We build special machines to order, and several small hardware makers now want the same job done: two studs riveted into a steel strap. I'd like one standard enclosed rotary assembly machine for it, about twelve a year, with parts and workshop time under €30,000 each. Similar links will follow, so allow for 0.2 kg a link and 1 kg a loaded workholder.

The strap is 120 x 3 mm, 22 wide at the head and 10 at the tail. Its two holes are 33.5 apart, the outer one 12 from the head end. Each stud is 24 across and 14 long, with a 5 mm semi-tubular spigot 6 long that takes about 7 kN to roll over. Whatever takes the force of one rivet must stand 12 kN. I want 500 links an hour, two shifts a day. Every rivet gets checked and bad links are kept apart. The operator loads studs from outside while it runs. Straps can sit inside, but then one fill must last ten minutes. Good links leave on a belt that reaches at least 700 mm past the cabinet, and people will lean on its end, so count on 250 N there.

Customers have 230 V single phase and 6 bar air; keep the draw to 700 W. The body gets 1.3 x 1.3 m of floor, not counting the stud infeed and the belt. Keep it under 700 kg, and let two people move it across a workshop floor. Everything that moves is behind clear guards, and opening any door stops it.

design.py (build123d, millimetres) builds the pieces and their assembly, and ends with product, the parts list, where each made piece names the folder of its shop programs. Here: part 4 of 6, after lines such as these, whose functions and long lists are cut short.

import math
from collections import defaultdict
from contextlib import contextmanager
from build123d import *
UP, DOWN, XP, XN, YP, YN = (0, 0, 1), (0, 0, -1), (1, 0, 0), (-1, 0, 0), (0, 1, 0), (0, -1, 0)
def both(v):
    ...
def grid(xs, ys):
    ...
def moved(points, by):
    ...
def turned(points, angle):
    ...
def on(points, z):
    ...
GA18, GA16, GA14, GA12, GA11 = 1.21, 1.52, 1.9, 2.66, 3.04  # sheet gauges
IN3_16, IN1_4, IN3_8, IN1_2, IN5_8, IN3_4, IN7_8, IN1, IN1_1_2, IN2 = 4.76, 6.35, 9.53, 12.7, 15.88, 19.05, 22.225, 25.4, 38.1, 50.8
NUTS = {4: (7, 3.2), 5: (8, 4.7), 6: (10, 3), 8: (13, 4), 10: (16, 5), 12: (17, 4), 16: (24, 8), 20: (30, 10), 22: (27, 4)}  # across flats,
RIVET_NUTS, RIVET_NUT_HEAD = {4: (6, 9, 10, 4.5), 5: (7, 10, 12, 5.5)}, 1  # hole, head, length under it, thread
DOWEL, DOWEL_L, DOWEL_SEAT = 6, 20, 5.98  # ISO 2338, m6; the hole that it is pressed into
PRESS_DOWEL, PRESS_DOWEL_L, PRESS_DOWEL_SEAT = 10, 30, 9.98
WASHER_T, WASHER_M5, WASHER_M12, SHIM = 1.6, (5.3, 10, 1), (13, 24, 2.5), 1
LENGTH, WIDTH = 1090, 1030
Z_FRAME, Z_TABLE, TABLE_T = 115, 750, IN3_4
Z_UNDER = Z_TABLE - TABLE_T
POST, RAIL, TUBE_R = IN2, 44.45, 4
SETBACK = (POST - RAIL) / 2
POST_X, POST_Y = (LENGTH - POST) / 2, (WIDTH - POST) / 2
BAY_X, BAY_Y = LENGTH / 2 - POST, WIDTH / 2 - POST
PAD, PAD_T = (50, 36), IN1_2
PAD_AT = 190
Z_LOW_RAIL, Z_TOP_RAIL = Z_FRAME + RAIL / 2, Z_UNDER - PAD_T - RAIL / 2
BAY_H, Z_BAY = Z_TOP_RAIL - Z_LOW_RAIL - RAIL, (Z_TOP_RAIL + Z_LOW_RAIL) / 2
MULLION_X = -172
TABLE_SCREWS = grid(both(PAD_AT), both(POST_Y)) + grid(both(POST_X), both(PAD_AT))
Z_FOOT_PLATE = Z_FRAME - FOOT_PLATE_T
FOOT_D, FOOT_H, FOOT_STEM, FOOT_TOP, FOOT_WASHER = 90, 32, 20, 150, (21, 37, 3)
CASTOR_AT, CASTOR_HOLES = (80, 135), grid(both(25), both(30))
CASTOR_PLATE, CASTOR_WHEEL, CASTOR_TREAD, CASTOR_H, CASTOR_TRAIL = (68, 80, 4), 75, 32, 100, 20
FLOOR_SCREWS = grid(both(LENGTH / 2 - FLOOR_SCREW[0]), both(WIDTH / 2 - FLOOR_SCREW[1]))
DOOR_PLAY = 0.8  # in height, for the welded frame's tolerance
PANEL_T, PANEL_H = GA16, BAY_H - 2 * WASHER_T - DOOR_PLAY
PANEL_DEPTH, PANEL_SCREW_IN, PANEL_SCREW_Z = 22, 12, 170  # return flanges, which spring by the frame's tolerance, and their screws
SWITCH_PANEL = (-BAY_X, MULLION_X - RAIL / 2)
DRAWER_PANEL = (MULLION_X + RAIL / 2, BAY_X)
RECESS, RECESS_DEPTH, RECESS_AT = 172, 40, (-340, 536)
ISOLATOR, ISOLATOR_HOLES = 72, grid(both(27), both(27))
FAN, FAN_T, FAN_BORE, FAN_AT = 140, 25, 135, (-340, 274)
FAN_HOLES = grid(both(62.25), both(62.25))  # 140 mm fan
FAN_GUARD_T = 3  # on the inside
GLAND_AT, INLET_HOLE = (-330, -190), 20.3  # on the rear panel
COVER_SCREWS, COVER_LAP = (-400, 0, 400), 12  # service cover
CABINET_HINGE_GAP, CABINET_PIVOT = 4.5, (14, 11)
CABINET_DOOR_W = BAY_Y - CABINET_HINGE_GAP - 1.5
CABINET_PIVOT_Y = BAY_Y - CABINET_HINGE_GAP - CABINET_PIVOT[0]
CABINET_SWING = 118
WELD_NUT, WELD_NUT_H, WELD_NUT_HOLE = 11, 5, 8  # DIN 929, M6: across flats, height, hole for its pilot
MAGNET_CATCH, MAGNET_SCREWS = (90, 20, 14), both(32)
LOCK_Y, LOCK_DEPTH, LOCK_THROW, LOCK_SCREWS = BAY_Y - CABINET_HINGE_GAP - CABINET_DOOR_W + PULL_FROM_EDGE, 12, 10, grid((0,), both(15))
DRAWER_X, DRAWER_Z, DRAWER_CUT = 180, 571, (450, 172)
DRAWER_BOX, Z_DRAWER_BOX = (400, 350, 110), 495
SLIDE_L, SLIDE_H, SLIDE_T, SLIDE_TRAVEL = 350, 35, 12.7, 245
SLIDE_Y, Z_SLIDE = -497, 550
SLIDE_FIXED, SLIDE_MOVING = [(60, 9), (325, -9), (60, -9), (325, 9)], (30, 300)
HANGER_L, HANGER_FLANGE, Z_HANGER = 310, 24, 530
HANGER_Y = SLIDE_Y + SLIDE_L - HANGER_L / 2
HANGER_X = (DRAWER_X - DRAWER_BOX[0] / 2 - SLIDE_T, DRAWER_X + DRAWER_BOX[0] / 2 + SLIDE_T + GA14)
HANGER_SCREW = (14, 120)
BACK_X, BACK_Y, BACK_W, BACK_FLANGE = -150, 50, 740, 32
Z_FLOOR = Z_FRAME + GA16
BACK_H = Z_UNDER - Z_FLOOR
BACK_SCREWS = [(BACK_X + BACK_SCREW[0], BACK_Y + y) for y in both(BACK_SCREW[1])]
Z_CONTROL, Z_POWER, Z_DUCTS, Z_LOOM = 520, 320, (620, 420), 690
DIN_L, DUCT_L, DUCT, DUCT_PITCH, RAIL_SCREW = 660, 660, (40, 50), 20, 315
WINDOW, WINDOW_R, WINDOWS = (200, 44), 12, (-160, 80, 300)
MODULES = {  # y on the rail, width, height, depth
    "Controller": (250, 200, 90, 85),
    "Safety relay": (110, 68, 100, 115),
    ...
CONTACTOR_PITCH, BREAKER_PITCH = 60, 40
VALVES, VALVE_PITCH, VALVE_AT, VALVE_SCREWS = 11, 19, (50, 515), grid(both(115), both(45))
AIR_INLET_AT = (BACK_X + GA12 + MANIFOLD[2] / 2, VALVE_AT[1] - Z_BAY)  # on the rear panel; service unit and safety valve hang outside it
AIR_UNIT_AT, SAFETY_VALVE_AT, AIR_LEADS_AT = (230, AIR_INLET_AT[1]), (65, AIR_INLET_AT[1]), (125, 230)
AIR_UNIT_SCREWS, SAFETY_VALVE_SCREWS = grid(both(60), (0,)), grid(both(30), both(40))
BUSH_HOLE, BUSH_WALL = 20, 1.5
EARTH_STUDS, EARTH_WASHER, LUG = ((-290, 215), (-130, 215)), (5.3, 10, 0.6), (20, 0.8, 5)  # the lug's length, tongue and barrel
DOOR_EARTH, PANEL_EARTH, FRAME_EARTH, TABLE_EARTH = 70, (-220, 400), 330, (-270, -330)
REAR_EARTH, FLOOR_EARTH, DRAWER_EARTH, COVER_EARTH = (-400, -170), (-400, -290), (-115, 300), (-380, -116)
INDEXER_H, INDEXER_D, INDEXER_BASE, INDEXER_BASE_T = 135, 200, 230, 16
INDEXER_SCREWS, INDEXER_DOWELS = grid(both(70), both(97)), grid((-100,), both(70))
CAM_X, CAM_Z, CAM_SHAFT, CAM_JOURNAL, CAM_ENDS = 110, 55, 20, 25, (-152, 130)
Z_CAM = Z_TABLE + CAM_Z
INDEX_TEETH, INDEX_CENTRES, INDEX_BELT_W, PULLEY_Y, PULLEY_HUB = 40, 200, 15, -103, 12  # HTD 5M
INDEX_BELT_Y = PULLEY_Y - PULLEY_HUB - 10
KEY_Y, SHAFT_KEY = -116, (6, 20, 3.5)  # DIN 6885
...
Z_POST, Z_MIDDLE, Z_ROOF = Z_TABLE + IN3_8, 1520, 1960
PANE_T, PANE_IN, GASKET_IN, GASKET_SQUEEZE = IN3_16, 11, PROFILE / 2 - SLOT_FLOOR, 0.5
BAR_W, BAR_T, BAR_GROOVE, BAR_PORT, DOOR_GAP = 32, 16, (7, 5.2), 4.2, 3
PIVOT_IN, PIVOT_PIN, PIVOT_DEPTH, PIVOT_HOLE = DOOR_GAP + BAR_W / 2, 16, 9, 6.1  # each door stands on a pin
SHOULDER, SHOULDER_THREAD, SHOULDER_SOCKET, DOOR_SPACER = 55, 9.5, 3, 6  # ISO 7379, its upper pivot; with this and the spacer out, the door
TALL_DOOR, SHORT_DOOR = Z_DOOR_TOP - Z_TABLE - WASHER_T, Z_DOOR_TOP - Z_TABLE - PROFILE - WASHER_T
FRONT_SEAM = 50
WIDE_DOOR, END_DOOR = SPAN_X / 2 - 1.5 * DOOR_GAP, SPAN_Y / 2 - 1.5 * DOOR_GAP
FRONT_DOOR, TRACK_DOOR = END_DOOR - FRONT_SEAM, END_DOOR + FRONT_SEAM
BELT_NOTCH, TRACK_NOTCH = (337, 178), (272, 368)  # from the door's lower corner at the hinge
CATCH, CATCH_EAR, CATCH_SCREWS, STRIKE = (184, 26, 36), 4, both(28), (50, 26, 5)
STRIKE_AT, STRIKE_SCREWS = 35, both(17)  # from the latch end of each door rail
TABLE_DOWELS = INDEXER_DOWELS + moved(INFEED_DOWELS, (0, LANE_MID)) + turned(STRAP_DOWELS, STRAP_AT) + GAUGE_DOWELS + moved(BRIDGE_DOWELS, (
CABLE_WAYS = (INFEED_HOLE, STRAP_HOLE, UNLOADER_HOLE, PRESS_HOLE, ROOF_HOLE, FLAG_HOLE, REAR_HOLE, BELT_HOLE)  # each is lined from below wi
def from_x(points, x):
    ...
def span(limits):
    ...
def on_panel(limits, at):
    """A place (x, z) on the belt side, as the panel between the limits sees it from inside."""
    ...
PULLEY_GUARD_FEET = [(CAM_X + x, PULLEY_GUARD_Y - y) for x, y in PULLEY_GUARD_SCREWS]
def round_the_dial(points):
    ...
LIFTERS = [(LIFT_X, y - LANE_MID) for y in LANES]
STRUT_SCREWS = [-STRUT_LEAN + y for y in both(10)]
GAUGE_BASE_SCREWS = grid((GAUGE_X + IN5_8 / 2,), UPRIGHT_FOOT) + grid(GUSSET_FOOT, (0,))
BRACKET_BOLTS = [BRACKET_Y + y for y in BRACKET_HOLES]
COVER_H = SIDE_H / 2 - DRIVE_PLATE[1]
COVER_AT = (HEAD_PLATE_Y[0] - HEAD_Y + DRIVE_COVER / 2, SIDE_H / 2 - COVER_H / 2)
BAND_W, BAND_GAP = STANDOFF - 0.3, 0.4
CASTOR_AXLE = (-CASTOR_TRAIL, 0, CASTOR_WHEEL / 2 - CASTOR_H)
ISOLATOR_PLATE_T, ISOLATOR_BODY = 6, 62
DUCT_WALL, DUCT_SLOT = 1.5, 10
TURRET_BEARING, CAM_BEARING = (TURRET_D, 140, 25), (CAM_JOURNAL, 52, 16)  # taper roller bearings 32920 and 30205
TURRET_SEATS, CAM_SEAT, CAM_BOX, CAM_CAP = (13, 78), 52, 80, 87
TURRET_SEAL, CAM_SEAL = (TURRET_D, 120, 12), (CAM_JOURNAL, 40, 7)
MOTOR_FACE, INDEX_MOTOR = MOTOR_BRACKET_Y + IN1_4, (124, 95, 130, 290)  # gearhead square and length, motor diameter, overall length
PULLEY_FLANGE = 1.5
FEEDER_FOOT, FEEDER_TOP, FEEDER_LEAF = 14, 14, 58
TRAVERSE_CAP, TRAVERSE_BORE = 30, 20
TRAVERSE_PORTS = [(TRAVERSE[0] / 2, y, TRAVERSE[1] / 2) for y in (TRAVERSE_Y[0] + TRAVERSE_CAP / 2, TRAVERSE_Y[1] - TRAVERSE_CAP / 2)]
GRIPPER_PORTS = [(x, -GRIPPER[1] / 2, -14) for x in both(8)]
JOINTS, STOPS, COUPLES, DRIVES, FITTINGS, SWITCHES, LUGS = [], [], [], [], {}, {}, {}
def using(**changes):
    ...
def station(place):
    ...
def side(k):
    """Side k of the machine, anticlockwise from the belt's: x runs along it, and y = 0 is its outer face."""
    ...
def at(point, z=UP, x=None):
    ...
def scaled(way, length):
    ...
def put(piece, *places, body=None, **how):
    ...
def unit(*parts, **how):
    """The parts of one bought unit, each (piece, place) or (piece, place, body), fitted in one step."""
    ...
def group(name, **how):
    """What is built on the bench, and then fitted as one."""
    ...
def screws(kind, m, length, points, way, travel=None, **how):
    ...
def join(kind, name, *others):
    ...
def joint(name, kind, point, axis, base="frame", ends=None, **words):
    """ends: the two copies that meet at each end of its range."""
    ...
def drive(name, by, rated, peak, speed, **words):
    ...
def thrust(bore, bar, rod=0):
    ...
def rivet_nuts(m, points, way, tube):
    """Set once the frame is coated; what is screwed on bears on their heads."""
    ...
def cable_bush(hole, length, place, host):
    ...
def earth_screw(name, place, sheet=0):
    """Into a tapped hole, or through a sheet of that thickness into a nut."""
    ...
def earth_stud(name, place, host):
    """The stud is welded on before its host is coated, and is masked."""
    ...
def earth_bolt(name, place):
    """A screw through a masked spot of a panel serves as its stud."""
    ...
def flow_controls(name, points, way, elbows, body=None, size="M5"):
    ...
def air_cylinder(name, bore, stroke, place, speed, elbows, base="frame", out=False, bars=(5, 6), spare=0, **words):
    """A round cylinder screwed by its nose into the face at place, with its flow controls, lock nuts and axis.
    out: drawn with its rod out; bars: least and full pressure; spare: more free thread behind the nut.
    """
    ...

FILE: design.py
# ---------------------------------------------------------------- cabinet
CATCH_Y, CATCH_SEATS = SETBACK + PANEL_DEPTH + MAGNET_CATCH[1] / 2, ((Z_LOW_RAIL + RAIL / 2, UP), (Z_TOP_RAIL - RAIL / 2, DOWN))


def safety_sensor(steel, sheet, t, y, z):
    """Held by two nuts in a sheet that begins at x = sheet, it looks toward -x at steel."""
    face = steel + SAFETY_GAP
    put("Safety sensor", at((face, y, z), XP), way=XP, travel=sheet - face + 20)
    put("Sensor nut M12", at((sheet + t, y, z), XP), way=XP, travel=SAFETY_SENSOR_L)
    put("Sensor nut M12", at((sheet, y, z), XN), way=XN, travel=sheet - face + 10)


def lay_out_frame():
    corners = [(-1, -1), (1, -1), (1, 1), (-1, 1)]
    posts = put("Frame post", *[Pos(i * POST_X, j * POST_Y, Z_FRAME) * Rot(0, 0, 90 * k) for k, (i, j) in enumerate(corners)])
    rails = {}
    for k, piece in enumerate(("Frame rail", "Frame end rail", "Frame rail", "Frame door rail")):
        bay = BAY_Y if k % 2 else BAY_X
        with side(k):
            rails[k] = put(piece, at((-bay, POST / 2, Z_LOW_RAIL), XP), at((bay, POST / 2, Z_TOP_RAIL), XN), way=YN)
            for rail in rails[k]:
                join("weld", rail, posts[k], posts[(k + 1) % 4])
            for pad in put("Table pad", *[Pos(x, POST / 2, Z_UNDER - PAD_T) for x in both(PAD_AT)]):
                join("weld", pad, rails[k][1])
    mullion = put("Mullion", Pos(MULLION_X, -POST_Y, Z_LOW_RAIL + RAIL / 2), way=YN)
    join("weld", mullion, *rails[0])
    for k, (i, j) in enumerate(corners):
        corner = (i * LENGTH / 2, j * WIDTH / 2)
        seat = at((*corner, Z_FOOT_PLATE), UP, (-i, 0, 0)) if i == j else at((*corner, Z_FRAME), DOWN, (-i, 0, 0))
        join("weld", put("Foot plate", seat, way=DOWN), posts[k], rails[k][0], rails[k - 1 if k else 3][0])
    earth_stud("frame", at((SWITCH_PANEL[1], RAIL / 4 - POST_Y, FRAME_EARTH), XN, DOWN), mullion)

    fixings = (SETBACK + PANEL_SCREW_IN,)
    for k, x, way, tube in ((0, -BAY_X, XP, posts[0]), (0, SWITCH_PANEL[1], XN, mullion), (0, DRAWER_PANEL[0], XP, mullion), (0, BAY_X, XN, posts[1]), (2, -BAY_X, XP, posts[2]), (2, BAY_X, XN, posts[3])):
        with side(k):
            rivet_nuts(5, [(x, y, Z_BAY + z) for y, z in grid(fixings, both(PANEL_SCREW_Z))], way, tube)
    with side(1):
        for z, tube in zip((Z_LOW_RAIL, Z_TOP_RAIL), rails[1]):
            rivet_nuts(5, [(x, SETBACK, z) for x in COVER_SCREWS], YN, tube)
    with side(3):
        for (z, way), tube in zip(CATCH_SEATS, rails[3]):
            rivet_nuts(4, [(x, CATCH_Y, z) for x in MAGNET_SCREWS], way, tube)

    for k, (i, j) in enumerate(corners, 1):
        with station(Pos(i * (LENGTH / 2 - CASTOR_AT[0]), j * (WIDTH / 2 - CASTOR_AT[1]), Z_FOOT_PLATE) * Rot(0, 0, 90 - 90 * i)):
            swivel, wheel = f"castor {k}", f"castor wheel {k}"
            unit(("Castor plate", Location()), ("Castor fork", Location(), swivel), ("Castor wheel", at(CASTOR_AXLE, YP), wheel), way=DOWN)
            screws("Cap", 8, 16, on(CASTOR_HOLES, -CASTOR_PLATE[2]), DOWN)
            joint(swivel, "hinge", (0, 0, -10), UP)
            joint(wheel, "hinge", CASTOR_AXLE, YP, swivel)
        with station(Pos(i * POST_X, j * POST_Y)):
            with group(f"foot {k}", way=DOWN):
                unit(("Foot pad", Location()), ("Foot stem", Location()))
                put("Thin nut M20", Pos(0, 0, Z_FOOT_PLATE - FOOT_WASHER[2] - NUTS[20][1]))
                put("Washer M20", Pos(0, 0, Z_FOOT_PLATE - FOOT_WASHER[2]))

    with group("floor", travel=700):
        floor = put("Cabinet floor", Pos(0, 0, Z_FRAME))
        for point in on(BACK_SCREWS, Z_FRAME):
            join("weld", put("Weld nut", at(point, DOWN), way=DOWN, travel=20), floor)
        earth_bolt("floor", Pos(*FLOOR_EARTH, Z_FLOOR))
    screws("Button", 5, 12, on(FLOOR_SCREWS, Z_FLOOR), UP)
    for k, (x, y) in enumerate(CABINET_SENSORS, 1):
        with group(f"cabinet switch {k}"):
            put("Sensor bracket", at((x, y, Z_FLOOR + SENSOR_BRACKET[1] / 2), XP))
            safety_sensor(CABINET_SKIN, x, GA11, y, Z_FLOOR + CAM_Z)
    screws("Button", 5, 12, on(CABINET_SENSOR_SCREWS, Z_FLOOR + GA11), UP)
    put("Nut M5", *[at(point, DOWN) for point in on(CABINET_SENSOR_SCREWS, Z_FRAME)], way=DOWN, travel=20)


def pull_in(sheet, place):
    with station(place):
        join("snap", put("Flush pull", Location(), way=DOWN, travel=40), sheet)


def panel_screws(bay):
    for way in (XN, XP):
        screws("Button", 5, 16, [(-way[0] * (bay / 2 - RIVET_NUT_HEAD - PANEL_T), z, PANEL_SCREW_IN) for z in both(PANEL_SCREW_Z)], way, 40)


def lay_out_panels():
    with side(3):
        catches = []
        for z, way in CATCH_SEATS:
            with station(at((0, CATCH_Y, z), way) * Pos(0, 0, RIVET_NUT_HEAD)):
                catches.append(put("Magnetic catch", Location()))
                screws("Button", 4, 25, [(x, 0, MAGNET_CATCH[2]) for x in MAGNET_SCREWS], UP)
        for k, s in enumerate(both(1), 1):
            name, pivot, middle = f"cabinet door {k}", (s * CABINET_PIVOT_Y, SETBACK + CABINET_PIVOT[1]), Z_BAY - DOOR_PLAY / 2
            ends = [((*pivot, middle + v * (PANEL_H / 2 - PANEL_T)), (0, 0, -v)) for v in both(1)]
            lock, handle = f"cabinet lock {k}", at((s * LOCK_Y, SETBACK, middle), YP, XN)
            with using(body=name):
                with group(name, way=YN):
                    leaf = at((s * (BAY_Y - CABINET_HINGE_GAP - CABINET_DOOR_W / 2), SETBACK, middle), YP, (-s, 0, 0))
                    door = put("Cabinet door", leaf)
                    for point, way in ends:
                        join("weld", put("Weld nut", at(point, way), way=way, travel=20), door)
                    earth_stud(name, at((s * (CABINET_PIVOT_Y - DOOR_EARTH), SETBACK + PANEL_T, middle), YP, DOWN), door)
                    pair = unit(("Lock case", handle), ("Lock slider", handle, lock), way=YN, travel=40)
                    join("snap", pair[0], door)
                put("Nylon washer M6", *[at((*pivot, middle + v * PANEL_H / 2), (0, 0, v)) for v in both(1)], body="frame", way=YN)
                for point, way in ends:
                    put("Pivot screw", at(point, way) * Pos(0, 0, WELD_NUT_H), way=way, travel=40)
            joint(name, "hinge", (*pivot, Z_BAY), (0, 0, s), range=[0, CABINET_SWING], holds_by="hand", after={lock: LOCK_THROW})  # unlocked, the magnetic catches hold it shut
            with using(body=lock), station(handle):
                put("Lock bolt", Pos(0, 0, LOCK_DEPTH), path=[scaled(YN, LOCK_THROW + MAGNET_CATCH[2] + 5), scaled(UP, 60)])
                screws("Button", 4, 10, on(LOCK_SCREWS, LOCK_DEPTH + GA11), UP)
                joint(lock, "slide", (0, 0, LOCK_DEPTH / 2), YN, name, pair, range=[0, LOCK_THROW], holds_by=list(pair))
            STOPS.append({"joint": name, "at": 0, "between": [door, catches[0]]})

    with side(0), station(at((sum(SWITCH_PANEL) / 2, SETBACK, Z_BAY), YP, XN)):
        with group("switch panel", way=DOWN, travel=200):
            sheet = put("Switch panel", Location())
            recess = at((*on_panel(SWITCH_PANEL, RECESS_AT), PANEL_T + RECESS_DEPTH), DOWN, XN)
            join("weld", put("Switch recess", recess), sheet)
            earth_stud("switch panel", at((*on_panel(SWITCH_PANEL, PANEL_EARTH), PANEL_T), UP, YN), sheet)
            with station(recess):
                front = Pos(0, 0, PANEL_T)
                knob = unit(("Isolator plate", front), ("Isolator knob", front, "isolator"))
                put("Isolator body", at((0, 0, 0), DOWN), way=DOWN)
                screws("Button", 4, 16, on(ISOLATOR_HOLES, PANEL_T + ISOLATOR_PLATE_T), UP)
                joint("isolator", "hinge", (0, 0, 10), UP, ends=knob, range=[0, 90], holds_by=list(knob))
            with station(Pos(*on_panel(SWITCH_PANEL, FAN_AT), PANEL_T)):
                unit(("Fan frame", Location()), ("Fan rotor", Location(), "fan"))
                put("Fan guard", Pos(0, 0, FAN_T))
                screws("Button", 4, 35, on(FAN_HOLES, -PANEL_T), DOWN)
                put("Nut M4", *[Pos(*point, FAN_T + FAN_GUARD_T) for point in FAN_HOLES], travel=20)
                joint("fan", "hinge", (0, 0, 12), UP)
        panel_screws(span(SWITCH_PANEL))
    with side(0), station(at((sum(DRAWER_PANEL) / 2, SETBACK, Z_BAY), YP, XN)):
        with group("drawer panel", way=DOWN):
            earth_stud("drawer panel", at((*on_panel(DRAWER_PANEL, DRAWER_EARTH), PANEL_T), UP, YN), put("Drawer panel", Location()))
        panel_screws(span(DRAWER_PANEL))
    with side(2), station(at((0, SETBACK, Z_BAY), YP, XN)):
        with group("rear panel", way=DOWN):
            sheet = put("Rear panel", Location())
            earth_bolt("rear panel", at((*REAR_EARTH, PANEL_T), UP, YN))
            cable_bush(BUSH_HOLE, SIDE_T, Pos(*AIR_LEADS_AT), sheet)
            for piece, point, fixings in (("Air unit", AIR_UNIT_AT, AIR_UNIT_SCREWS), ("Safety valve", SAFETY_VALVE_AT, SAFETY_VALVE_SCREWS)):
                put(piece, at((*point, 0), DOWN, XN), way=DOWN)
                screws("Button", 5, 12, on(moved(fixings, point), PANEL_T), UP)
            for piece, point in (("Mains gland", GLAND_AT), ("Bulkhead union", AIR_INLET_AT)):
                put(piece, at((*point, 0), DOWN), way=DOWN, travel=40)
                put("Thin nut M20x1.5", Pos(*point, PANEL_T), travel=40)
        panel_screws(2 * BAY_X)


def on_front(y, z):
    """A place on the side of the backplate that faces the cabinet doors."""
    return at((BACK_X, y, z), XN, YN)


def on_rear(y, z):
    return at((BACK_X + GA12, y, z), XP)


def module_places(name):
    y = MODULES[name][0]
    count, pitch = {"Contactor": (2, CONTACTOR_PITCH), "Breaker": (3, BREAKER_PITCH)}.get(name, (1, 0))
    return [y + k * pitch for k in range(count)]


RAIL_ROWS = {Z_CONTROL: ("Controller", "Safety relay", "Power supply", "Field terminals", "Fibre amplifier"), Z_POWER: ("Inverter", "Contactor", "Breaker", "Mains terminals")}


def rail_screws(z, t, travel):
    ends = [BACK_Y + y for y in both(RAIL_SCREW)]
    screws("Button", 5, 10, [(BACK_X - t, y, z) for y in ends], XN, travel)
    put("Nut M5", *[on_rear(y, z) for y in ends], way=XP, travel=20)


def lay_out_controls():
    with group("backplate", travel=700):
        put("Backplate", at((BACK_X, BACK_Y, Z_FLOOR + BACK_H / 2), XP))
        put("Edge trim", *[at((BACK_X, y, Z_LOOM), XP) for y in WINDOWS], in_place="wound")  # a strip, pushed on all round
        put("Valve island", on_rear(*VALVE_AT), way=XP)
        screws("Button", 5, 12, [(BACK_X, y, z) for y, z in moved(VALVE_SCREWS, VALVE_AT)], XN)
        earth_screw("supply", at((BACK_X, *EARTH_STUDS[0]), XN, UP), GA12)
        earth_screw("backplate", at((BACK_X + GA12, *EARTH_STUDS[1]), XP, UP), GA12)
        for z, row in RAIL_ROWS.items():
            rail = put("Mounting rail", on_front(BACK_Y, z), way=XN)
            rail_screws(z, 1, 25)
            for name in row:
                for y in module_places(name)[::-1]:
                    join("clamp", put(name, on_front(y, z), way=YN, travel=y + DIN_L / 2 + 100), rail)  # each also clips on and off from the front
        for z in Z_DUCTS:
            duct = put("Wiring duct", on_front(BACK_Y, z), way=XN)
            rail_screws(z, DUCT_WALL, 70)
            join("snap", put("Duct lid", on_front(BACK_Y, z), way=XN), duct)
    screws("Button", 6, 10, on(BACK_SCREWS, Z_FLOOR + GA12), UP, path=[scaled(UP, 30), scaled(XP, 150)])


def lay_out_table():
    with group("table"):
        table = put("Table", Pos(0, 0, Z_UNDER))
        for x, y, d in CABLE_WAYS:
            cable_bush(d, TABLE_T - 1, Pos(x, y, Z_UNDER), table)
        earth_screw("table", at((*TABLE_EARTH, Z_UNDER), DOWN))
        put("Post shoe", *[Pos(*point, Z_TABLE) for point in GUARD_POSTS])
        put("Guard post", *[Pos(*point, Z_POST) for point in GUARD_POSTS])
        screws("Cap", 10, 50, on(GUARD_POSTS, Z_UNDER), DOWN)
    screws("Countersunk", 10, 30, on(TABLE_SCREWS, Z_TABLE), UP)
    screws("Button", 6, 16, on(BACK_SCREWS, Z_UNDER - GA12), DOWN, 80)
    join("press", table, *put("Dowel", *[Pos(*point, Z_TABLE - DOWEL_L / 2) for point in TABLE_DOWELS]))
    join("press", table, *put("Press dowel", *[Pos(*point, Z_TABLE - PRESS_DOWEL_L / 2) for point in moved(PRESS_DOWELS, PRESS_AT)]))


# ---------------------------------------------------------------- index drive
# Set screws, pivot screws, the levelling studs, the load cells and all screws of feeders, dial, press and guard posts go in with threadlocker.
def keyed_pulley(piece, z):
    with station(Pos(CAM_X, 0, z)):
        put("Parallel key", at((0, KEY_Y, CAM_SHAFT / 2 - SHAFT_KEY[2]), UP, YP), travel=20)
        wheel = put(piece, at((0, PULLEY_Y, 0), YN, UP), way=YN, travel=70)
        screws("Set", 5, 8, [(0, PULLEY_Y - PULLEY_HUB / 2, CAM_SHAFT / 2 - SHAFT_KEY[2] + SHAFT_KEY[0] + 8)], UP, 20)
    return wheel


def lay_out_indexer():
    base, axis = Pos(0, 0, Z_TABLE), (CAM_X, 0, Z_CAM)
    _, turret, cam, *_ = unit(
        ("Indexer housing", base),
        ("Indexer turret", base, "dial"),
        ("Indexer cam", Pos(*axis), "cam"),
        *[("Turret bearing", base * Pos(0, 0, z)) for z in TURRET_SEATS],
        ("Turret seal", base * Pos(0, 0, TURRET_SEATS[1] + TURRET_BEARING[2] + 2)),
        *[("Cam bearing", at(axis, way) * Pos(0, 0, CAM_SEAT)) for way in (YN, YP)],
        *[("Cam seal", at(axis, way) * Pos(0, 0, CAM_CAP - CAM_SEAL[2])) for way in (YN, YP)],
    )
    screws("Cap", 10, 35, on(INDEXER_SCREWS, Z_TABLE + INDEXER_BASE_T), UP, 150)
    with using(body="cam"):
        driven = keyed_pulley("Clutch pulley", Z_CAM)
        put("Flag cam", at((CAM_X, FLAG_Y, Z_CAM), YP), way=YP, travel=40)
        screws("Set", 5, 10, [(CAM_X, SENSOR_Y, Z_CAM + CAM_SHAFT / 2 + 10)], UP)
    put("Sensor bracket", at((SENSOR_X, SENSOR_Y, Z_TABLE + SENSOR_BRACKET[1] / 2), XP))
    screws("Button", 5, 12, on(moved(SENSOR_FOOT, (SENSOR_X, SENSOR_Y)), Z_TABLE + GA11), UP)
    with group("dwell switch", way=XP, travel=60):
        put("Proximity switch", at((FLAG_SENSOR, SENSOR_Y, Z_CAM), XP))
        put("Sensor nut M12", at((SENSOR_X + GA11, SENSOR_Y, Z_CAM), XP), way=XN, travel=50)
    put("Sensor nut M12", at((SENSOR_X, SENSOR_Y, Z_CAM), XN), path=[scaled(XN, SENSOR_X - FLAG_SENSOR + 0.5), scaled(UP, 80)])

    h = Z_UNDER - Z_MOTOR + MOTOR_BRACKET[1]
    put("Motor bracket", at((CAM_X, MOTOR_BRACKET_Y, Z_UNDER - h / 2), YP, XN), way=DOWN, travel=100)
    screws("Cap", 8, 25, on(MOTOR_BRACKET_SCREWS, Z_UNDER - IN1_4), DOWN, 120)
    earth_screw("motor bracket", at((CAM_X + MOTOR_EARTH[0], MOTOR_BRACKET_Y, Z_MOTOR + MOTOR_EARTH[1]), YN, DOWN))
    face = Pos(CAM_X, MOTOR_FACE, Z_MOTOR)
    motor = unit(("Index motor", face), ("Index motor shaft", face, "index motor"), way=YP, travel=70)
    bolts = [(CAM_X + x, MOTOR_BRACKET_Y, Z_MOTOR + z) for x, z in MOTOR_BOLTS]
    put("Washer M8", *[at(point, YN) for point in bolts], way=YN, travel=70)
    screws("Cap", 8, 25, [(x, y - WASHER_T, z) for x, y, z in bolts], YN, 70)
    with using(body="index motor"):
        driver = keyed_pulley("Motor pulley", Z_MOTOR)
    belt = put("Index belt", at((CAM_X, INDEX_BELT_Y, Z_CAM), YN, DOWN), in_place="threaded")
    put("Upper pulley guard", at((CAM_X, PULLEY_GUARD_Y, Z_TABLE), YP, XN), way=YN, travel=70)
    screws("Button", 5, 10, on(PULLEY_GUARD_FEET, Z_TABLE + GA18), UP)
    service_way = [scaled(DOWN, 100), scaled(XP, LENGTH / 2 + 60)]
    put("Lower pulley guard", at((CAM_X, PULLEY_GUARD_Y, Z_UNDER), YP, XP), path=[scaled(YN, 50), *service_way])
    screws("Button", 5, 10, on(PULLEY_GUARD_FEET, Z_UNDER - GA18), DOWN, path=service_way)

    joint("dial", "hinge", (0, 0, Z_CAM), DOWN)
    joint("cam", "hinge", axis, YP)
    joint("index motor", "hinge", (CAM_X, MOTOR_FACE + 12, Z_MOTOR), YP)
    COUPLES.append({"follows": "cam", "drive": "dial", "ratio": NESTS, "between": [cam, turret], "unit": True})  # the cam indexes in three quarters of its turn and dwells in the fourth
    COUPLES.append({"follows": "index motor", "drive": "cam", "between": [driver, driven], "belt": belt})
    drive("dial", motor, 55, 65, 46, brake=True)  # the limiter slips at 15 N m, which is 65 N m at the dial in mid-index


def lay_out_dial():
    with using(body="dial"):
        join("press", put("Dowel", Pos(*DIAL_DOWEL[0], Z_TABLE + INDEXER_H - DOWEL_L / 2)), "Indexer turret-1")
        with group("dial", travel=60):
            dial = put("Dial", Pos(0, 0, Z_DIAL - DIAL_T))
            join("press", dial, *put("Dowel", *[Pos(*point, Z_DIAL + NEST_T - 1 - DOWEL_L) for point in round_the_dial(NEST_DOWELS + STRAP_STOP)]))
            nests = put("Nest", *[Rot(0, 0, k * STEP) * Pos(R_RIVETS, 0, Z_DIAL) for k in range(NESTS)])
            put("Nest screw", *[Pos(*point, Z_DIAL + NEST_T) for point in round_the_dial(NEST_SCREWS)])
        screws("Cap", 8, 30, on(DIAL_SCREWS, Z_DIAL - 9), UP)
        for k in (1, 2, 3):
            join("rests", put("Link", Rot(0, 0, k * STEP) * Pos(R_RIVETS, 0, Z_STUD)), nests[k])


# ---------------------------------------------------------------- press
def skid_post(piece, angle, z):
    put(piece, Rot(0, 0, angle) * Pos(R_RIVETS, 0, z) * Rot(0, 0, 90))
    return turned(SKID_SCREWS, angle)


def lay_out_press_base():
    columns = moved(COLUMNS, PRESS_AT)
    with group("press base"):
        put("Press base", Pos(*PRESS_AT, Z_TABLE))
        put("Press column", *[Pos(*point, Z_PRESS_BASE) for point in columns])
        screws("Countersunk", 12, 60, on(columns, Z_TABLE), DOWN)
        screws("Countersunk", 6, 50, on(skid_post("Skid post tall", SKID_POSTS[1], Z_PRESS_BASE), Z_TABLE), DOWN)
    screws("Cap", 10, 55, on(moved(PRESS_SCREWS, PRESS_AT), Z_PRESS_BASE), UP)


def lay_out_anvils():
    """They go in, and come out, from the rear under the dial."""
    for axis in PRESSES:
        put("Anvil", Pos(*axis, Z_ANVIL), path=[scaled(DOWN, ANVIL_RISER), scaled(YP, 200)])
        put("Anvil riser", Pos(*axis, Z_PRESS_BASE), way=YP, travel=200)
        put("Anvil shim", Pos(*axis, Z_ANVIL - SHIM), way=YP, travel=200)
        screws("Cap", 6, 45, on(moved(ANVIL_SCREWS, axis), Z_ANVIL + ANVIL_FLANGE_T), UP, path=[scaled(UP, 48), scaled(YP, 200)])


BOOSTER_PLACES = [Pos(*axis, Z_BOOSTER) * Rot(0, 0, turn) for axis, turn in zip(PRESSES, (90, 0))]


def lay_out_press_crown():
    top, rod_foot = Z_CROWN + PRESS_T, Z_PLATEN - GUIDE_SOCKET
    with group("press crown", travel=100):
        crown = put("Press crown", Pos(*PRESS_AT, Z_CROWN))
        for k, (axis, place) in enumerate(zip(PRESSES, BOOSTER_PLACES), 1):
            name, rods = f"press {k}", moved(GUIDE_RODS, axis)
            join("press", crown, *put("Press bush", *[Pos(*point, top) for point in rods]))
            put("Booster spacer", *[Pos(*point, top) for point in moved(BOOSTER_BOLTS, axis)])
            pair = unit(("Booster", place), ("Booster rod", place, name), travel=200)
            screws("Cap", 10, 120, on(moved(BOOSTER_BOLTS, axis), Z_CROWN), DOWN, 200)
            with using(body=name):
                put("Floating joint", Pos(*axis, Z_PLATEN + LOAD_CELL_H), way=DOWN)
                with group(f"platen {k}", way=DOWN, travel=220):
                    put("Platen", Pos(*axis, Z_PLATEN - PLATEN_T))
                    put("Load cell", Pos(*axis, Z_PLATEN))
                    put("Press guide rod", *[Pos(*point, rod_foot) for point in rods])
                    screws("Cap", 8, 35, on(rods, Z_PLATEN - PLATEN_T), DOWN)
                    seat = Z_PLATEN - PLATEN_T + PUNCH_SEAT - SHIM
                    put("Ram shim", Pos(*axis, seat), way=DOWN)
                    put("Punch", at((*axis, seat), DOWN), way=DOWN)
                    screws("Cap", 5, 20, on(moved(PUNCH_SCREWS, axis), seat - PUNCH_FLANGE_T), DOWN)
                put("Stop collar", *[Pos(*point, rod_foot + GUIDE_ROD_L) for point in rods], travel=30)
                screws("Cap", 8, 30, on(rods, rod_foot + GUIDE_ROD_L + COLLAR_T), UP)
            joint(name, "slide", (*axis, Z_CROWN), DOWN, ends=pair, range=[0, PRESS_STROKE])
            drive(name, pair, 10000, 12000, 100)  # this force in the power stroke only, 1.5 kN on the way there
    put("Washer M12", *[Pos(*point, top) for point in moved(COLUMNS, PRESS_AT)])
    screws("Cap", 12, 60, on(moved(COLUMNS, PRESS_AT), top + WASHER_M12[2]), UP)


# ---------------------------------------------------------------- infeed
def lay_out_escapements():
    with station(Pos(0, LANE_MID)):
        with group("infeed base", travel=180):
            put("Infeed plate", Pos(LIFT_X, 0, Z_TABLE))
            for k, (x, y) in enumerate(LIFTERS, 1):
                air_cylinder(f"lifter {k}", 16, LIFT_STROKE, at((x, y, Z_TABLE), UP, YP), 250, (DOWN, XP), after={f"shuttle {k}": SHUTTLE_STROKE})
                put("Lifter pin", Pos(x, y, Z_TABLE + ROD_SEAT[16]), body=f"lifter {k}")
        screws("Cap", 8, 30, on(INFEED_SCREWS, Z_INFEED), UP)
        put("Deck leg", *[Pos(*point, Z_INFEED) for point in LEGS])
    with group("deck"):
        put("Deck", Pos(LIFT_X, LANE_MID, Z_DECK - IN1_2))
        with station(Rot(0, 0, SHOE_AT)):
            put("Shoe post", Pos(SHOE_POST_R, 0, Z_DECK))
            screws("Cap", 6, 25, on(SHOE_POST_SCREWS, Z_DECK - IN1_2), DOWN)
        screws("Cap", 6, 25, on(skid_post("Skid post short", SKID_POSTS[0], Z_DECK), Z_DECK - IN1_2), DOWN)
    screws("Countersunk", 6, 75, on(moved(LEGS, (0, LANE_MID)), Z_DECK), UP)

    top, cheek = Z_COVER + IN3_16, CHANNEL / 2 + IN5_8
    for k, (lane, outward) in enumerate(zip(LANES, (YN, YP)), 1):
        with station(Pos(0, lane)):
            with group(f"escapement {k}"):
                put("Escapement block", Pos(LIFT_X, 0, Z_DECK))
                put("Shuttle", Pos(FOOT_X, 0, Z_SHUTTLE), body=f"shuttle {k}")
                nose = at((ESCAPEMENT_X[0], 0, Z_SHUTTLE + SHUTTLE_ROD), XP, UP)
                air_cylinder(f"shuttle {k}", 16, SHUTTLE_STROKE, nose, 300, (XN, XN))
                put("Fibre sensor", at((FIBRE_X, outward[1] * (SHUTTLE_W / 2 + 0.5), Z_SHUTTLE + FIBRE_Z), outward), way=outward, travel=30)
            with group(f"curve {k}"):
                for piece, y in (("Curve cheek tapped", cheek), ("Curve core", CHANNEL / 2), ("Curve cheek", -CHANNEL / 2)):
                    put(piece, at((CURVE_X, y, Z_CURVE), YN), way=YN)
                screws("Countersunk", 5, 55, [(CURVE_X + x, -cheek, Z_CURVE + z) for x, z in CURVE_TIES], YN)
                put("Escapement cover", Pos(LIFT_X, 0, Z_COVER), way=DOWN)
                screws("Countersunk", 5, 16, on(CURVE_FOOT, Z_COVER), DOWN)
                join("rests", put("Stud queue", at((CURVE_X, 0, Z_CURVE), YN), way=(1, 0, 1)), f"Curve core-{k}")
                put("Curve guide", at((CURVE_X, CHANNEL / 2, Z_CURVE), YN), way=YN)
                screws("Button", 5, 25, [(CURVE_X + x, CHANNEL / 2 - IN1_2, Z_CURVE + z) for x, z in GUIDE_SCREWS], YN)
            screws("Cap", 5, 50, on(ESCAPEMENT_SCREWS[:2], top), UP, path=[scaled(UP, 70), scaled(XN, 200)])  # under the arch of the curve
            screws("Cap", 5, 50, on(ESCAPEMENT_SCREWS[2:], top), UP, 250)


def lay_out_skid():
    put("Skid", Rot(0, 0, SKID_AT) * Pos(R_RIVETS, 0, Z_SKID))
    screws("Countersunk", 6, 20, on([point for angle in SKID_POSTS for point in turned(SKID_SCREWS, angle)], Z_SKID + IN1_4), UP)


def lay_out_shoe():
    with station(Rot(0, 0, SHOE_AT)):
        with group("shoe"):
            put("Shoe", Pos(R_RIVETS, 0, Z_SHOE))
            put("Shoe arm", Pos(R_RIVETS, 0, Z_SHOE + IN1_4))
            screws("Button", 5, 12, on(SHOE_SCREWS, Z_SHOE + 2 * IN1_4), UP)
        screws("Cap", 6, 20, on(SHOE_POST_SCREWS, Z_SHOE + 2 * IN1_4), UP)


def lay_out_feeders():
    under, studs = Z_FEEDER_PLATE - IN1_2, moved(STUDS, (0, LANE_MID))
    put("Levelling stud", *[Pos(*point, Z_STUD_TOP) for point in studs], travel=230)
    put("Thin nut M16", *[Pos(*point, under - NUTS[16][1]) for point in studs])
    with group("feeders", path=[scaled(XN, 0.4), scaled(UP, 60), scaled(XN, 400)]):
        with group("feeder controllers"):
            put("Carrier", Pos(CARRIER[0], LANE_MID, Z_FEEDER_PLATE))
            for piece, x in zip(("Feeder controller outer", "Feeder controller inner"), FEEDER_BOXES):
                put(piece, Pos(x, LANE_MID, Z_FEEDER_PLATE + IN7_8))
                screws("Countersunk", 5, 30, [(x + dx, LANE_MID, Z_FEEDER_PLATE) for dx in FEEDER_BOX_SCREWS], DOWN)
        put("Feeder plate", Pos(FEEDER_X, LANE_MID, under), way=DOWN)
        screws("Cap", 6, 30, [(x, LANE_MID, under) for x in CARRIER_SCREWS], DOWN)
        for k, lane in enumerate(LANES, 1):
            name = f"feeder {k}"
            with station(Pos(FEEDER_X, lane)):
                put("Feeder riser", *[Pos(x, 0, Z_FEEDER_PLATE) for x in RISERS])
                seat = Pos(0, 0, Z_FEEDER)
                pair = unit(("Feeder base", seat), ("Feeder top", seat, name), *[("Feeder spring", seat * Pos(x, 0, FEEDER_FOOT)) for x in both(FEEDER_LEAF)])[:2]
                screws("Cap", 6, 100, [(x, 0, under) for x in RISERS], DOWN)
                with using(body=name):
                    put("Track", Pos(0, 0, Z_TRACK - TRACK_T))
                    screws("Cap", 5, 35, on(TRACK_SCREWS, Z_LID - 7), UP)
                    put("Track lid", Pos(0, 0, Z_LID))
                    screws("Countersunk", 4, 12, on(from_x(LID_SCREWS, FEEDER_X), Z_LID + GA11), UP)
                joint(name, "slide", (0, 0, Z_FEEDER + 46), XP, ends=pair, range=list(both(FEEDER_SHAKE)))  # it swings on its leaf springs, square to their lean
                drive(name, pair, 60, 90, 250)
    for point in studs:
        put("Thin nut M16", Pos(*point, Z_FEEDER_PLATE), travel=30)
    z = Z_TRACK - CHANNEL_DEPTH + STUD_D / 2
    for k, lane in enumerate(LANES, 1):
        for n in range(8):
            join("rests", put("Stud", at((TRACK_X[0] + (n + 1) * (STUD_L + SPIGOT_L + 0.1) - SPIGOT_L, lane, z), XN), body=f"feeder {k}", travel=40), f"Track-{k}")


TAIL_GUIDE, HEAD_GUIDE = at((BED_X[0], 0, Z_BED), XP), at((BED_X[1], 0, Z_BED), XN, YN)

LEVEL_SENSOR_FACE = HEAD_GUIDE * at((0, LEVEL_SENSOR, MAGAZINE_WALL + STEM_WEB - 0.5), DOWN)
NEST_SENSOR_FACE = Pos(BED_X[0] - CAM_Z, 0, Z_STRAP + STRAP_T + NEST_SENSOR_GAP)  # over the inner stud's bore, where an empty nest has no metal


def lay_out_strap_feeder():
    top = Z_TABLE + IN3_8
    with station(Rot(0, 0, STRAP_AT)):
        with group("strap feeder"):
            put("Cylinder strut", at((STRUT_X[1] - IN1_2 / 2, 0, top), XP))
            air_cylinder("pusher", 25, PUSH_STROKE, at((STRUT_X[1] - IN1_2 / 2, 0, Z_PUSHER), XP, DOWN), 300, (XP, XP), out=True, bars=(PUSHER_BAR, PUSHER_BAR), spare=BLADE_SPARE)
            put("Strap base", Pos(STRAP_BASE[0][0], 0, Z_TABLE), way=DOWN)
            put("Inner strut", at((STRUT_X[0] - IN1_2 / 2, 0, top), XP), way=YN)
            screws("Countersunk", 6, 20, on(grid(STRUT_X, STRUT_SCREWS), Z_TABLE), DOWN)
            put("Strap bed", Pos(BED_X[0], 0, Z_BED - BED_T))
            for end, place in (("Tail", TAIL_GUIDE), ("Head", HEAD_GUIDE)):
                with group(f"{end.lower()} guide"), station(place):
                    put(f"{end} guide", Location())
                    put(f"{end} stem", Pos(0, 0, MAGAZINE_WALL))
                    screws("Countersunk", 4, 10, [(0, y, MAGAZINE_WALL + STEM_WEB) for y in STEM_SCREWS], UP)
            screws("Cap", 6, 90, on(grid(STRUT_X, both(MAGAZINE_SCREW)), Z_BED + MAGAZINE_FOOT), UP)
            put("Strap sensor", LEVEL_SENSOR_FACE, way=XP, travel=30)
            put("Sensor nut M12", at((BED_X[1], 0, Z_BED + LEVEL_SENSOR), XP), way=XP, travel=60)
            with using(body="pusher"):
                put("Pusher blade", at(((BLADE_TIP + BLADE_FLANGE + GA12) / 2, 0, Z_STRAP_WAY + GA12), DOWN), way=XP, travel=30)
                put("Thin nut M10", at((BLADE_FLANGE + GA12, 0, Z_PUSHER), XP), way=XP, travel=30)
        screws("Cap", 8, 25, on(STRAP_BASE_SCREWS, top), UP)


def lay_out_nest_sensor():
    x, z = NEST_SENSOR_FACE.position.X, Z_BED + NEST_SENSOR
    with station(Rot(0, 0, STRAP_AT)):
        with group("nest sensor", path=[scaled(XN, 20), scaled(UP, 100)]):
            put("Sensor bracket", at((BED_X[0] - SENSOR_BRACKET[1] / 2, 0, z), UP, YP))
            put("Strap sensor", NEST_SENSOR_FACE, travel=40)
            put("Sensor nut M12", Pos(x, 0, z + GA11), travel=50)
            put("Sensor nut M12", at((x, 0, z), DOWN), way=DOWN, travel=20)
        screws("Button", 5, 12, [(BED_X[0] - GA11, y, z + up) for up, y in SENSOR_FOOT], XN, 20)


# ---------------------------------------------------------------- gauge
GAUGE_NOSE = at((GAUGE_AXIS, 0, Z_GAUGE_HEAD + IN5_8), DOWN, YP)
Z_PROBE = Z_RIVET + GAUGE_STROKE - PROBE_PUSH


def lay_out_gauge():
    with group("gauge"):
        put("Gauge upright", at((GAUGE_X, 0, Z_GAUGE_BASE), XP))
        put("Gauge gusset", at((GUSSET[0][0], IN5_8 / 2, Z_GAUGE_BASE), YN), way=XP)
        screws("Countersunk", 6, 30, [(GAUGE_X, 0, z) for z in GUSSET_SCREWS], XN)
        put("Gauge base", Pos(GAUGE_X, 0, Z_TABLE), way=DOWN)
        screws("Countersunk", 6, 25, on(GAUGE_BASE_SCREWS, Z_TABLE), DOWN)
        put("Gauge rail", at((GAUGE_X, 0, Z_GAUGE_RAIL), XN, UP), way=XN)
        screws("Cap", 3, 12, [(GAUGE_X - 5.5, 0, Z_GAUGE_RAIL + z) for z in GAUGE_RAIL_SCREWS], XN)
        with using(body="gauge"):
            put("Gauge carriage", at((GAUGE_X, 0, Z_CARRIAGE), XN, UP))
            put("Gauge slide", at((GAUGE_X - GAUGE_RAIL_H, 0, Z_GAUGE_ARM), XN, UP), way=XN)
            screws("Cap", 3, 16, [(GAUGE_X - GAUGE_RAIL_H - GAUGE_SLIDE_T + 6.5, y, Z_CARRIAGE + z) for z, y in CARRIAGE_SCREWS], XN)
            put("Gauge arm", Pos(R_RIVETS, 0, Z_GAUGE_ARM - IN1_2), way=XN)
            screws("Cap", 5, 25, on(GAUGE_ARM_SCREWS, Z_GAUGE_ARM - IN1_2), DOWN)
            put("Probe", *[Pos(*point, Z_PROBE) for point in PROBES], way=DOWN, travel=80)
            screws("Set", 4, 10, [(x, 0.01 - PROBE_D / 2 - 10, Z_GAUGE_ARM - IN1_2 / 2) for x, _ in PROBES], YN)
        put("Gauge head", Pos(GAUGE_X, 0, Z_GAUGE_HEAD))
        screws("Cap", 6, 30, on(GAUGE_HEAD_SCREWS, Z_GAUGE_HEAD + IN5_8), UP)
        air_cylinder("gauge", 25, GAUGE_STROKE, GAUGE_NOSE, 150, (XP, XP))
    screws("Cap", 8, 30, on(GAUGE_SCREWS, Z_GAUGE_BASE), UP)


# ---------------------------------------------------------------- conveyor
DRIVE_WAY = (0, BELT_MOTOR_AT[0] / DRIVE_CENTRES, BELT_MOTOR_AT[1] / DRIVE_CENTRES)
FLAT_WAY = (0, DRIVE_WAY[2], -DRIVE_WAY[1])


def from_head(points, x):
    return [(x, HEAD_Y + y, z) for y, z in points]


def lay_out_conveyor():
    outward = {-1: XN, 1: XP}
    with station(Pos(BELT_X, 0, Z_TABLE + BRACKET[1] / 2)):
        for s, way in outward.items():
            put("Conveyor bracket outer", at((s * SIDE_OUT, BRACKET_Y, 0), way, (0, s, 0)))
    screws("Cap", 8, 20, on(BRACKET_SCREWS, Z_TABLE + IN3_16), UP)

    with station(Pos(BELT_X, 0, Z_ROLLER)):
        with group("conveyor"):
            put("Conveyor bed", at((0, CONVEYOR_BED_Y[0], 0), YP))
            rollers, rings = [], defaultdict(list)
            for name, piece, y, way in (("belt", "Head roller", HEAD_Y, YN), ("tail roller", "Tail roller", TAIL_Y, YP)):
                with group(piece.lower(), way=way):
                    rollers.append(put(piece, at((0, y, 0), XN, FLAT_WAY), body=name))
                    for s, out in outward.items():
                        seat = at((s * SIDE_IN, y, 0), out)
                        inner, rings[name, s] = unit(("Bearing inner ring", seat, name), ("Bearing outer ring", seat), way=out, travel=60)
                        join("press", inner, rollers[-1])
                joint(name, "hinge", (0, y, 0), XP)
            belt = put("Conveyor belt", at((0, (HEAD_Y + TAIL_Y) / 2, 0), XP), in_place="threaded")  # endless, slipped on from the side before the side plates
            for s, way in outward.items():
                x = s * SIDE_OUT
                put("Side rail", at((s * SIDE_IN, SIDE_RAIL_Y[0], 0), way), way=way)
                join("press", put("Tail plate", at((s * SIDE_IN, TAIL_Y, 0), way), way=way), rings["tail roller", s])
                join("press", put("Head plate" if s > 0 else "Drive plate", at((s * SIDE_IN, HEAD_Y, 0), way), way=way), rings["belt", s])
                screws("Countersunk", 5, 16, [(x, y, 0) for y in SIDE_SCREWS], way)
                put("Conveyor bracket inner", at((x, TIE_Y, 0), way, (0, s, 0)), way=way)
                screws("Countersunk", 6, 25, [(x + s * TIE_T, y, 0) for y in TAIL_SCREWS], way)
                put("Washer M6", *[at((x, y, 0), way) for y in HEAD_SCREWS], way=way, travel=20)
                screws("Cap", 6, 20, [(x + s * WASHER_T, y, 0) for y in HEAD_SCREWS], way)
                for piece, y in (("Jack block", JACK_Y), ("Jack stop", JACK_STOP_Y)):
                    put(piece, at((x, y, 0), way), way=way)
                    screws("Cap", 5, 25, [(x + s * JACK, y, z) for z in JACK_SCREWS], way)
                with group("near jack screw" if s < 0 else "far jack screw", way=YP, travel=50):
                    put("Jack screw", at((x + s * JACK / 2, JACK_STOP_Y + JACK / 2 + JACK_L, 0), YP, UP))
                    put("Thin nut M6", at((x + s * JACK / 2, JACK_Y + JACK / 2, 0), YP), way=YN, travel=40)
            face = Plane(from_head([BELT_MOTOR_AT], -SIDE_IN)[0], x_dir=YN, z_dir=UP).location
            turned_to_flat = Rot(0, -math.degrees(math.atan2(FLAT_WAY[2], -FLAT_WAY[1])), 0)
            motor = unit(("Belt motor", face), ("Belt motor shaft", face * turned_to_flat, "belt motor"), way=XP, travel=60)
            bolts = moved(BELT_MOTOR_BOLTS, BELT_MOTOR_AT)
            put("Washer M5", *[at(point, XN) for point in from_head(bolts, -SIDE_OUT)], way=XN, travel=20)
            screws("Cap", 5, 20, from_head(bolts, -SIDE_OUT - WASHER_M5[2]), XN)
            cable_bush(BUSH_HOLE, SIDE_T, at(from_head([SPEED_BOX_WAY], -SIDE_IN)[0], XN), "Drive plate-1")
            wheels = []
            for name, centre in (("belt", (0, 0)), ("belt motor", BELT_MOTOR_AT)):
                with using(body=name), station(at(from_head([centre], -SIDE_OUT - DRIVE_GAP)[0], XN, FLAT_WAY)):
                    wheels.append(put("Drive pulley", Location(), travel=40))
                    screws("Set", 4, 8, [(SHAFT_FLAT + 8, 0, DRIVE_HUB / 2)], XP)
            middle = -SIDE_OUT - DRIVE_GAP - DRIVE_HUB - PULLEY_FLANGE - DRIVE_BELT_W / 2 - 1
            toothed = put("Drive belt", at((middle, HEAD_Y, 0), XN, DRIVE_WAY), in_place="threaded")
            put("Standoff", *[at(point, XN) for point in from_head(STANDOFFS, -SIDE_OUT)], way=XN)
            lid = -SIDE_OUT - STANDOFF - GA18
            with group("drive cover", way=XN), station(at(from_head([COVER_AT], lid)[0], XP)):
                join("weld", put("Drive cover", Location()), put("Cover band", at((0, COVER_H / 2, GA18 + BAND_W / 2), YN)))
            screws("Button", 4, 8, from_head(STANDOFFS, lid), XN)
            put("Speed controller", at(from_head([SPEED_BOX_AT], -SIDE_OUT)[0], XN, YN), way=XN)
            screws("Button", 4, 16, from_head(moved(SPEED_BOX_SCREWS, SPEED_BOX_AT), -SIDE_IN), XP)
        for s, way in outward.items():
            screws("Button", 6, 20, [(s * (SIDE_OUT + IN3_16), y, 0) for y in BRACKET_BOLTS], way, 25)
        joint("belt motor", "hinge", from_head([BELT_MOTOR_AT], 12 - SIDE_IN)[0], XP)
    screws("Countersunk", 6, 35, on(TIE_SCREWS, Z_UNDER), DOWN, path=[scaled(DOWN, 110), scaled(XP, LENGTH / 2 + 110)])
    COUPLES.append({"follows": "tail roller", "drive": "belt", "between": rollers[::-1], "belt": belt})
    COUPLES.append({"follows": "belt motor", "drive": "belt", "between": wheels[::-1], "belt": toothed})
    drive("belt", motor, 3, 4, 330)
    for y in BELT_LINKS:
        join("rests", put("Link", Pos(0, y, Z_BELT) * Rot(0, 0, -90)), belt)


def lay_out_chute():
    put("Reject chute", at((BELT_X, CHUTE_Y, Z_TABLE), YN))
    screws("Button", 5, 12, [(BELT_X + x, CHUTE_Y + CHUTE_FOOT - 10, Z_TABLE + GA18) for x in CHUTE_SCREWS], UP)


# ---------------------------------------------------------------- unloader
LIFT_NOSE = at((0, 0, Z_ARM + IN3_4), DOWN, XN)
BARRIERS = [at((BELT_X + s * (BRIDGE_W / 2 - IN1_2 - BARRIER_IN), *BELT_SENSOR), (s, 0, 0)) for s in both(1)]


def lay_out_unloader():
    top, bolts = Z_BRIDGE + IN1_2, moved(BRIDGE_SCREWS, (BELT_X, BRIDGE_MID))
    with group("bridge", travel=100):
        put("Bridge wall", *[at((BELT_X + x, BRIDGE_MID, Z_TABLE), XP) for x in (-BRIDGE_W / 2, BRIDGE_W / 2 - IN1_2)])
        put("Bridge top", Pos(BELT_X, BRIDGE_MID, Z_BRIDGE))
        screws("Countersunk", 6, 25, on(bolts, top), UP)
        for place in BARRIERS:
            with station(place):
                put("Light barrier", Location(), travel=30)
                put("Sensor nut M12", Pos(0, 0, IN1_2 + BARRIER_IN), travel=50)
                put("Sensor nut M12", at((0, 0, BARRIER_IN), DOWN), way=DOWN, travel=20)
        with station(Pos(TRAVERSE_X, 0, Z_TRAVERSE)):
            pair = unit(("Traverse body", Location()), ("Traverse slider", Pos(0, GRIP_Y), "traverse"))
            screws("Cap", 5, 20, on(TRAVERSE_SCREWS, -IN1_2), DOWN)
            flow_controls("traverse", TRAVERSE_PORTS, XP, (YP, YN))
            joint("traverse", "slide", (0, GRIP_Y, TRAVERSE[1] / 2), YN, ends=pair, range=[0, TRAVERSE_STROKE])
            drive("traverse", pair, thrust(TRAVERSE_BORE, 5), thrust(TRAVERSE_BORE, 6), 300)
        put("Stop bar", Pos(*PICK_STOP, Z_TRAVERSE - IN1_2), way=DOWN)
        screws("Cap", 5, 20, on(moved(STOP_BAR_SCREWS, (TRAVERSE_X, 0)), Z_TRAVERSE - IN1_2), DOWN)
        with group("pick stop", travel=40):
            screws("Cap", 8, 35, [(*PICK_STOP, Z_WRIST - PICK_STROKE - 8)], UP)
            put("Thin nut M8", Pos(*PICK_STOP, Z_TRAVERSE), way=DOWN, travel=30)
    screws("Cap", 6, 30, on(bolts, Z_UNDER), DOWN, 100)

    with station(Pos(0, GRIP_Y)):
        put("Unloader column", Pos(TRAVERSE_X, 0, Z_SLIDER), body="traverse")
        with group("hand"):
            with using(body="lift"):
                put("Wrist plate", Pos(0, 0, Z_WRIST))
                put("Lift guide rod", *[Pos(*point, Z_WRIST + IN5_8) for point in LIFT_RODS])
                screws("Cap", 4, 25, on(LIFT_RODS, Z_WRIST), DOWN)
                with station(Pos(0, 0, Z_WRIST)):
                    halves = ("Gripper jaw", Location(), "jaw"), ("Gripper jaw", Rot(0, 0, 180), "far jaw")
                    body, pinion, *jaws = unit(("Gripper body", Location()), ("Gripper pinion", Location(), "pinion"), *halves, way=DOWN)
                    joint("pinion", "hinge", (0, 0, 6 - GRIPPER[2]), UP, "lift")
                    flow_controls("jaw", GRIPPER_PORTS, YN, (UP, UP))
                screws("Countersunk", 4, 25, on(GRIPPER_SCREWS, Z_WRIST + IN5_8), UP)
            outer = JAW[1] - JAW[0] + FINGER[0]
            for name, jaw, s in zip(("jaw", "far jaw"), jaws, (1, -1)):
                with using(body=name):
                    put("Finger", at((s * outer, 0, Z_FINGER), (-s, 0, 0), UP), way=(s, 0, 0))
                    screws("Cap", 3, 10, [(s * outer, y, Z_FINGER_SCREW) for y in FINGER_SCREWS], (s, 0, 0))
                joint(name, "slide", (0, 0, Z_WRIST - GRIPPER[2] + 6), (-s, 0, 0), "lift", (body, jaw), range=[0, JAW_STROKE])
            with using(body="traverse"):
                with group("unloader arm", travel=LIFT_ROD_L + 20):
                    arm = put("Unloader arm", Pos(0, 0, Z_ARM))
                    join("press", arm, *put("Lift bush", *[Pos(*point, Z_ARM + IN3_4) for point in LIFT_RODS]))
                    air_cylinder("lift", 16, UNLOAD_STROKE, LIFT_NOSE, 250, (XN, XN), "traverse", spare=LIFT_SPARE, after={"traverse": TRAVERSE_STROKE})
        screws("Cap", 6, 90, on(moved(COLUMN_SCREWS, (TRAVERSE_X, 0)), Z_ARM + IN3_4), UP, body="traverse")
    per_degree = math.pi * PINION / 360
    COUPLES.append({"follows": "pinion", "drive": "jaw", "ratio": 1 / per_degree, "between": [pinion, jaws[0]], "unit": True})
    COUPLES.append({"follows": "far jaw", "drive": "pinion", "ratio": per_degree, "between": [jaws[1], pinion], "unit": True})
    drive("jaw", (body, jaws[0]), thrust(12, 5) // 2, thrust(12, 6) // 2, 50)


def lay_out_drawer():
    front, h = -WIDTH / 2 + SETBACK, Z_UNDER - Z_HANGER
    for k, (s, x) in enumerate(zip(both(1), HANGER_X), 1):
        inward, seat = (-s, 0, 0), DRAWER_X + s * (DRAWER_BOX[0] / 2 + SLIDE_T)
        with group(f"drawer slide {k}", path=[scaled(DOWN, 240), scaled(YP, 60)]):
            put("Drawer hanger", at((x, HANGER_Y, Z_HANGER + h / 2), XN, YN))
            place = at((seat, SLIDE_Y, Z_SLIDE), inward)
            pair = unit(("Slide channel", place), ("Slide runner", place, "drawer"), way=inward)
            screws("Button", 4, 6, [(seat + s * GA14, SLIDE_Y + y, Z_SLIDE + z) for y, z in SLIDE_FIXED], (s, 0, 0))
        screws("Button", 5, 12, [(x - HANGER_SCREW[0], HANGER_Y + y, Z_UNDER - GA14) for y in both(HANGER_SCREW[1])], DOWN, path=[scaled(DOWN, 60), scaled(XN, 40), scaled(DOWN, 220)])
    safety_sensor(DRAWER_SIDE, HANGER_X[1] - GA14, GA14, *DRAWER_SENSOR)
    with using(body="drawer"):
        with group("drawer", way=YN, travel=400):
            face = at((DRAWER_X, front, DRAWER_Z), YP, XN)
            sheet = put("Drawer front", face)
            join("weld", put("Drawer box", Pos(DRAWER_X, front + PANEL_T + DRAWER_BOX[1] / 2, Z_DRAWER_BOX), way=YP), sheet)
            pull_in(sheet, face * Rot(0, 0, 90))
        for s in both(1):
            points = [(DRAWER_X + s * (DRAWER_BOX[0] / 2 - GA18), SLIDE_Y + y, Z_SLIDE) for y in SLIDE_MOVING]
            screws("Button", 4, 8, points, (-s, 0, 0), path=[(-30 * s, 0, 0), (0, 0, 90), (0, 380, 0)])
    joint("drawer", "slide", (DRAWER_X, SLIDE_Y + SLIDE_L / 2, Z_SLIDE), YN, ends=pair, range=[0, SLIDE_TRAVEL])
    with side(1):
        with group("service cover", way=YN), station(at((0, SETBACK - RIVET_NUT_HEAD, Z_BAY), YN)):
            put("Service cover", Location())
            earth_bolt("service cover", at((*COVER_EARTH, 0), DOWN, YN))
        screws("Button", 5, 16, [(x, SETBACK - RIVET_NUT_HEAD - PANEL_T, z) for x in COVER_SCREWS for z in (Z_LOW_RAIL, Z_TOP_RAIL)], YN)


# ---------------------------------------------------------------- guard
DOORS = {  # width, height, notch
    "belt": (WIDE_DOOR, TALL_DOOR, BELT_NOTCH),
    "end": (END_DOOR, SHORT_DOOR, None),
    "rear": (WIDE_DOOR, SHORT_DOOR, None),
    "track": (TRACK_DOOR, TALL_DOOR, TRACK_NOTCH),
    "front": (FRONT_DOOR, TALL_DOOR, None),
}
DOOR_PAIRS = (("belt", "belt"), ("end", "end"), ("rear", "rear"), ("track", "front"))
SEAMS = (0, 0, 0, FRONT_SEAM)


def bar_screws(points, way):
    screws("Countersunk", 5, 45, on(points, 0), way)


def lay_out_door(name, kind, inward):
    """In the door's own frame: x from its hinge edge, y up, z = 0 in its middle plane."""
    w, h, notch = DOORS[kind]
    title, height, mid = kind.capitalize(), "Tall" if h == TALL_DOOR else "Short", BAR_W / 2
    top_rail = "Wide door rail" if w == WIDE_DOOR else f"{title} door rail"
    with group(name, path=[scaled(YP, DOOR_SPACER), scaled(inward, -100)]):
        hinge = put(f"{height} hinge stile", at((mid, 0, 0), YP))
        put(top_rail, at((BAR_W, h - mid, 0), XP, YN), way=XP)
        put(f"{title} door foot" if notch else top_rail, at((BAR_W, mid, 0), XP), way=XP)
        bar_screws([(0, mid), (0, h - mid)], XN)
        put(f"{title} door pane", Pos(0, 0, -PANE_T / 2), way=XP, travel=w)
        if notch:
            x, y = notch
            with group(name + " notch", path=[scaled(XP, BAR_GROOVE[0]), scaled(YN, 100)]):
                put(f"{title} notch upright", at((x - mid, 0, 0), YP, XN))
                put(f"{title} notch bar", at((x - BAR_W, y + mid, 0), XP), way=YP)
                screws("Countersunk", 5, 30, [(x - mid, y + BAR_W, 0)], YP)
            bar_screws([(x, mid)], XP)
        low = notch[1] if notch else 0
        put(f"{title if notch else height} latch stile", at((w - mid, low, 0), YP, XN), way=XP)
        bar_screws([(w, low + mid), (w, h - mid)], XP)
        join("press", put("Pivot pin", at((mid, PIVOT_DEPTH, 0), YN), way=YN), hinge)
        put("Nylon washer M6", at((mid, 0, 0), YN), way=YN, travel=20)
        with station(at((w - BAR_W - STRIKE_AT, h - mid, inward[2] * BAR_T / 2), inward)):
            strike = put("Strike", Location())
            put("Security screw", *[Pos(x, 0, STRIKE[2]) for x in STRIKE_SCREWS], travel=30)
    put("Door spacer", at((mid, h, 0), YP), way=scaled(inward, -1), travel=40)
    put("Shoulder screw", at((mid, h - SHOULDER_SOCKET + SHOULDER, 0), YP), way=YP, travel=80)
    return strike


def rail_place(length, z):
    return at((-length / 2, PROFILE / 2, z), XP, UP)


def end_screws(length, y, z):
    for way in (XN, XP):
        screws("Button", 10, 25, [(way[0] * (length / 2 + LIP), y, z)], way)


def hammer_nuts(points, face, travel):
    """Slid along x into the slot of a face that looks up or down."""
    for k, (x, y, z) in enumerate(points):
        way = XP if k else XN
        put("Hammer nut", at((x, y, z - face[2] * LIP), face), way=way, travel=travel)
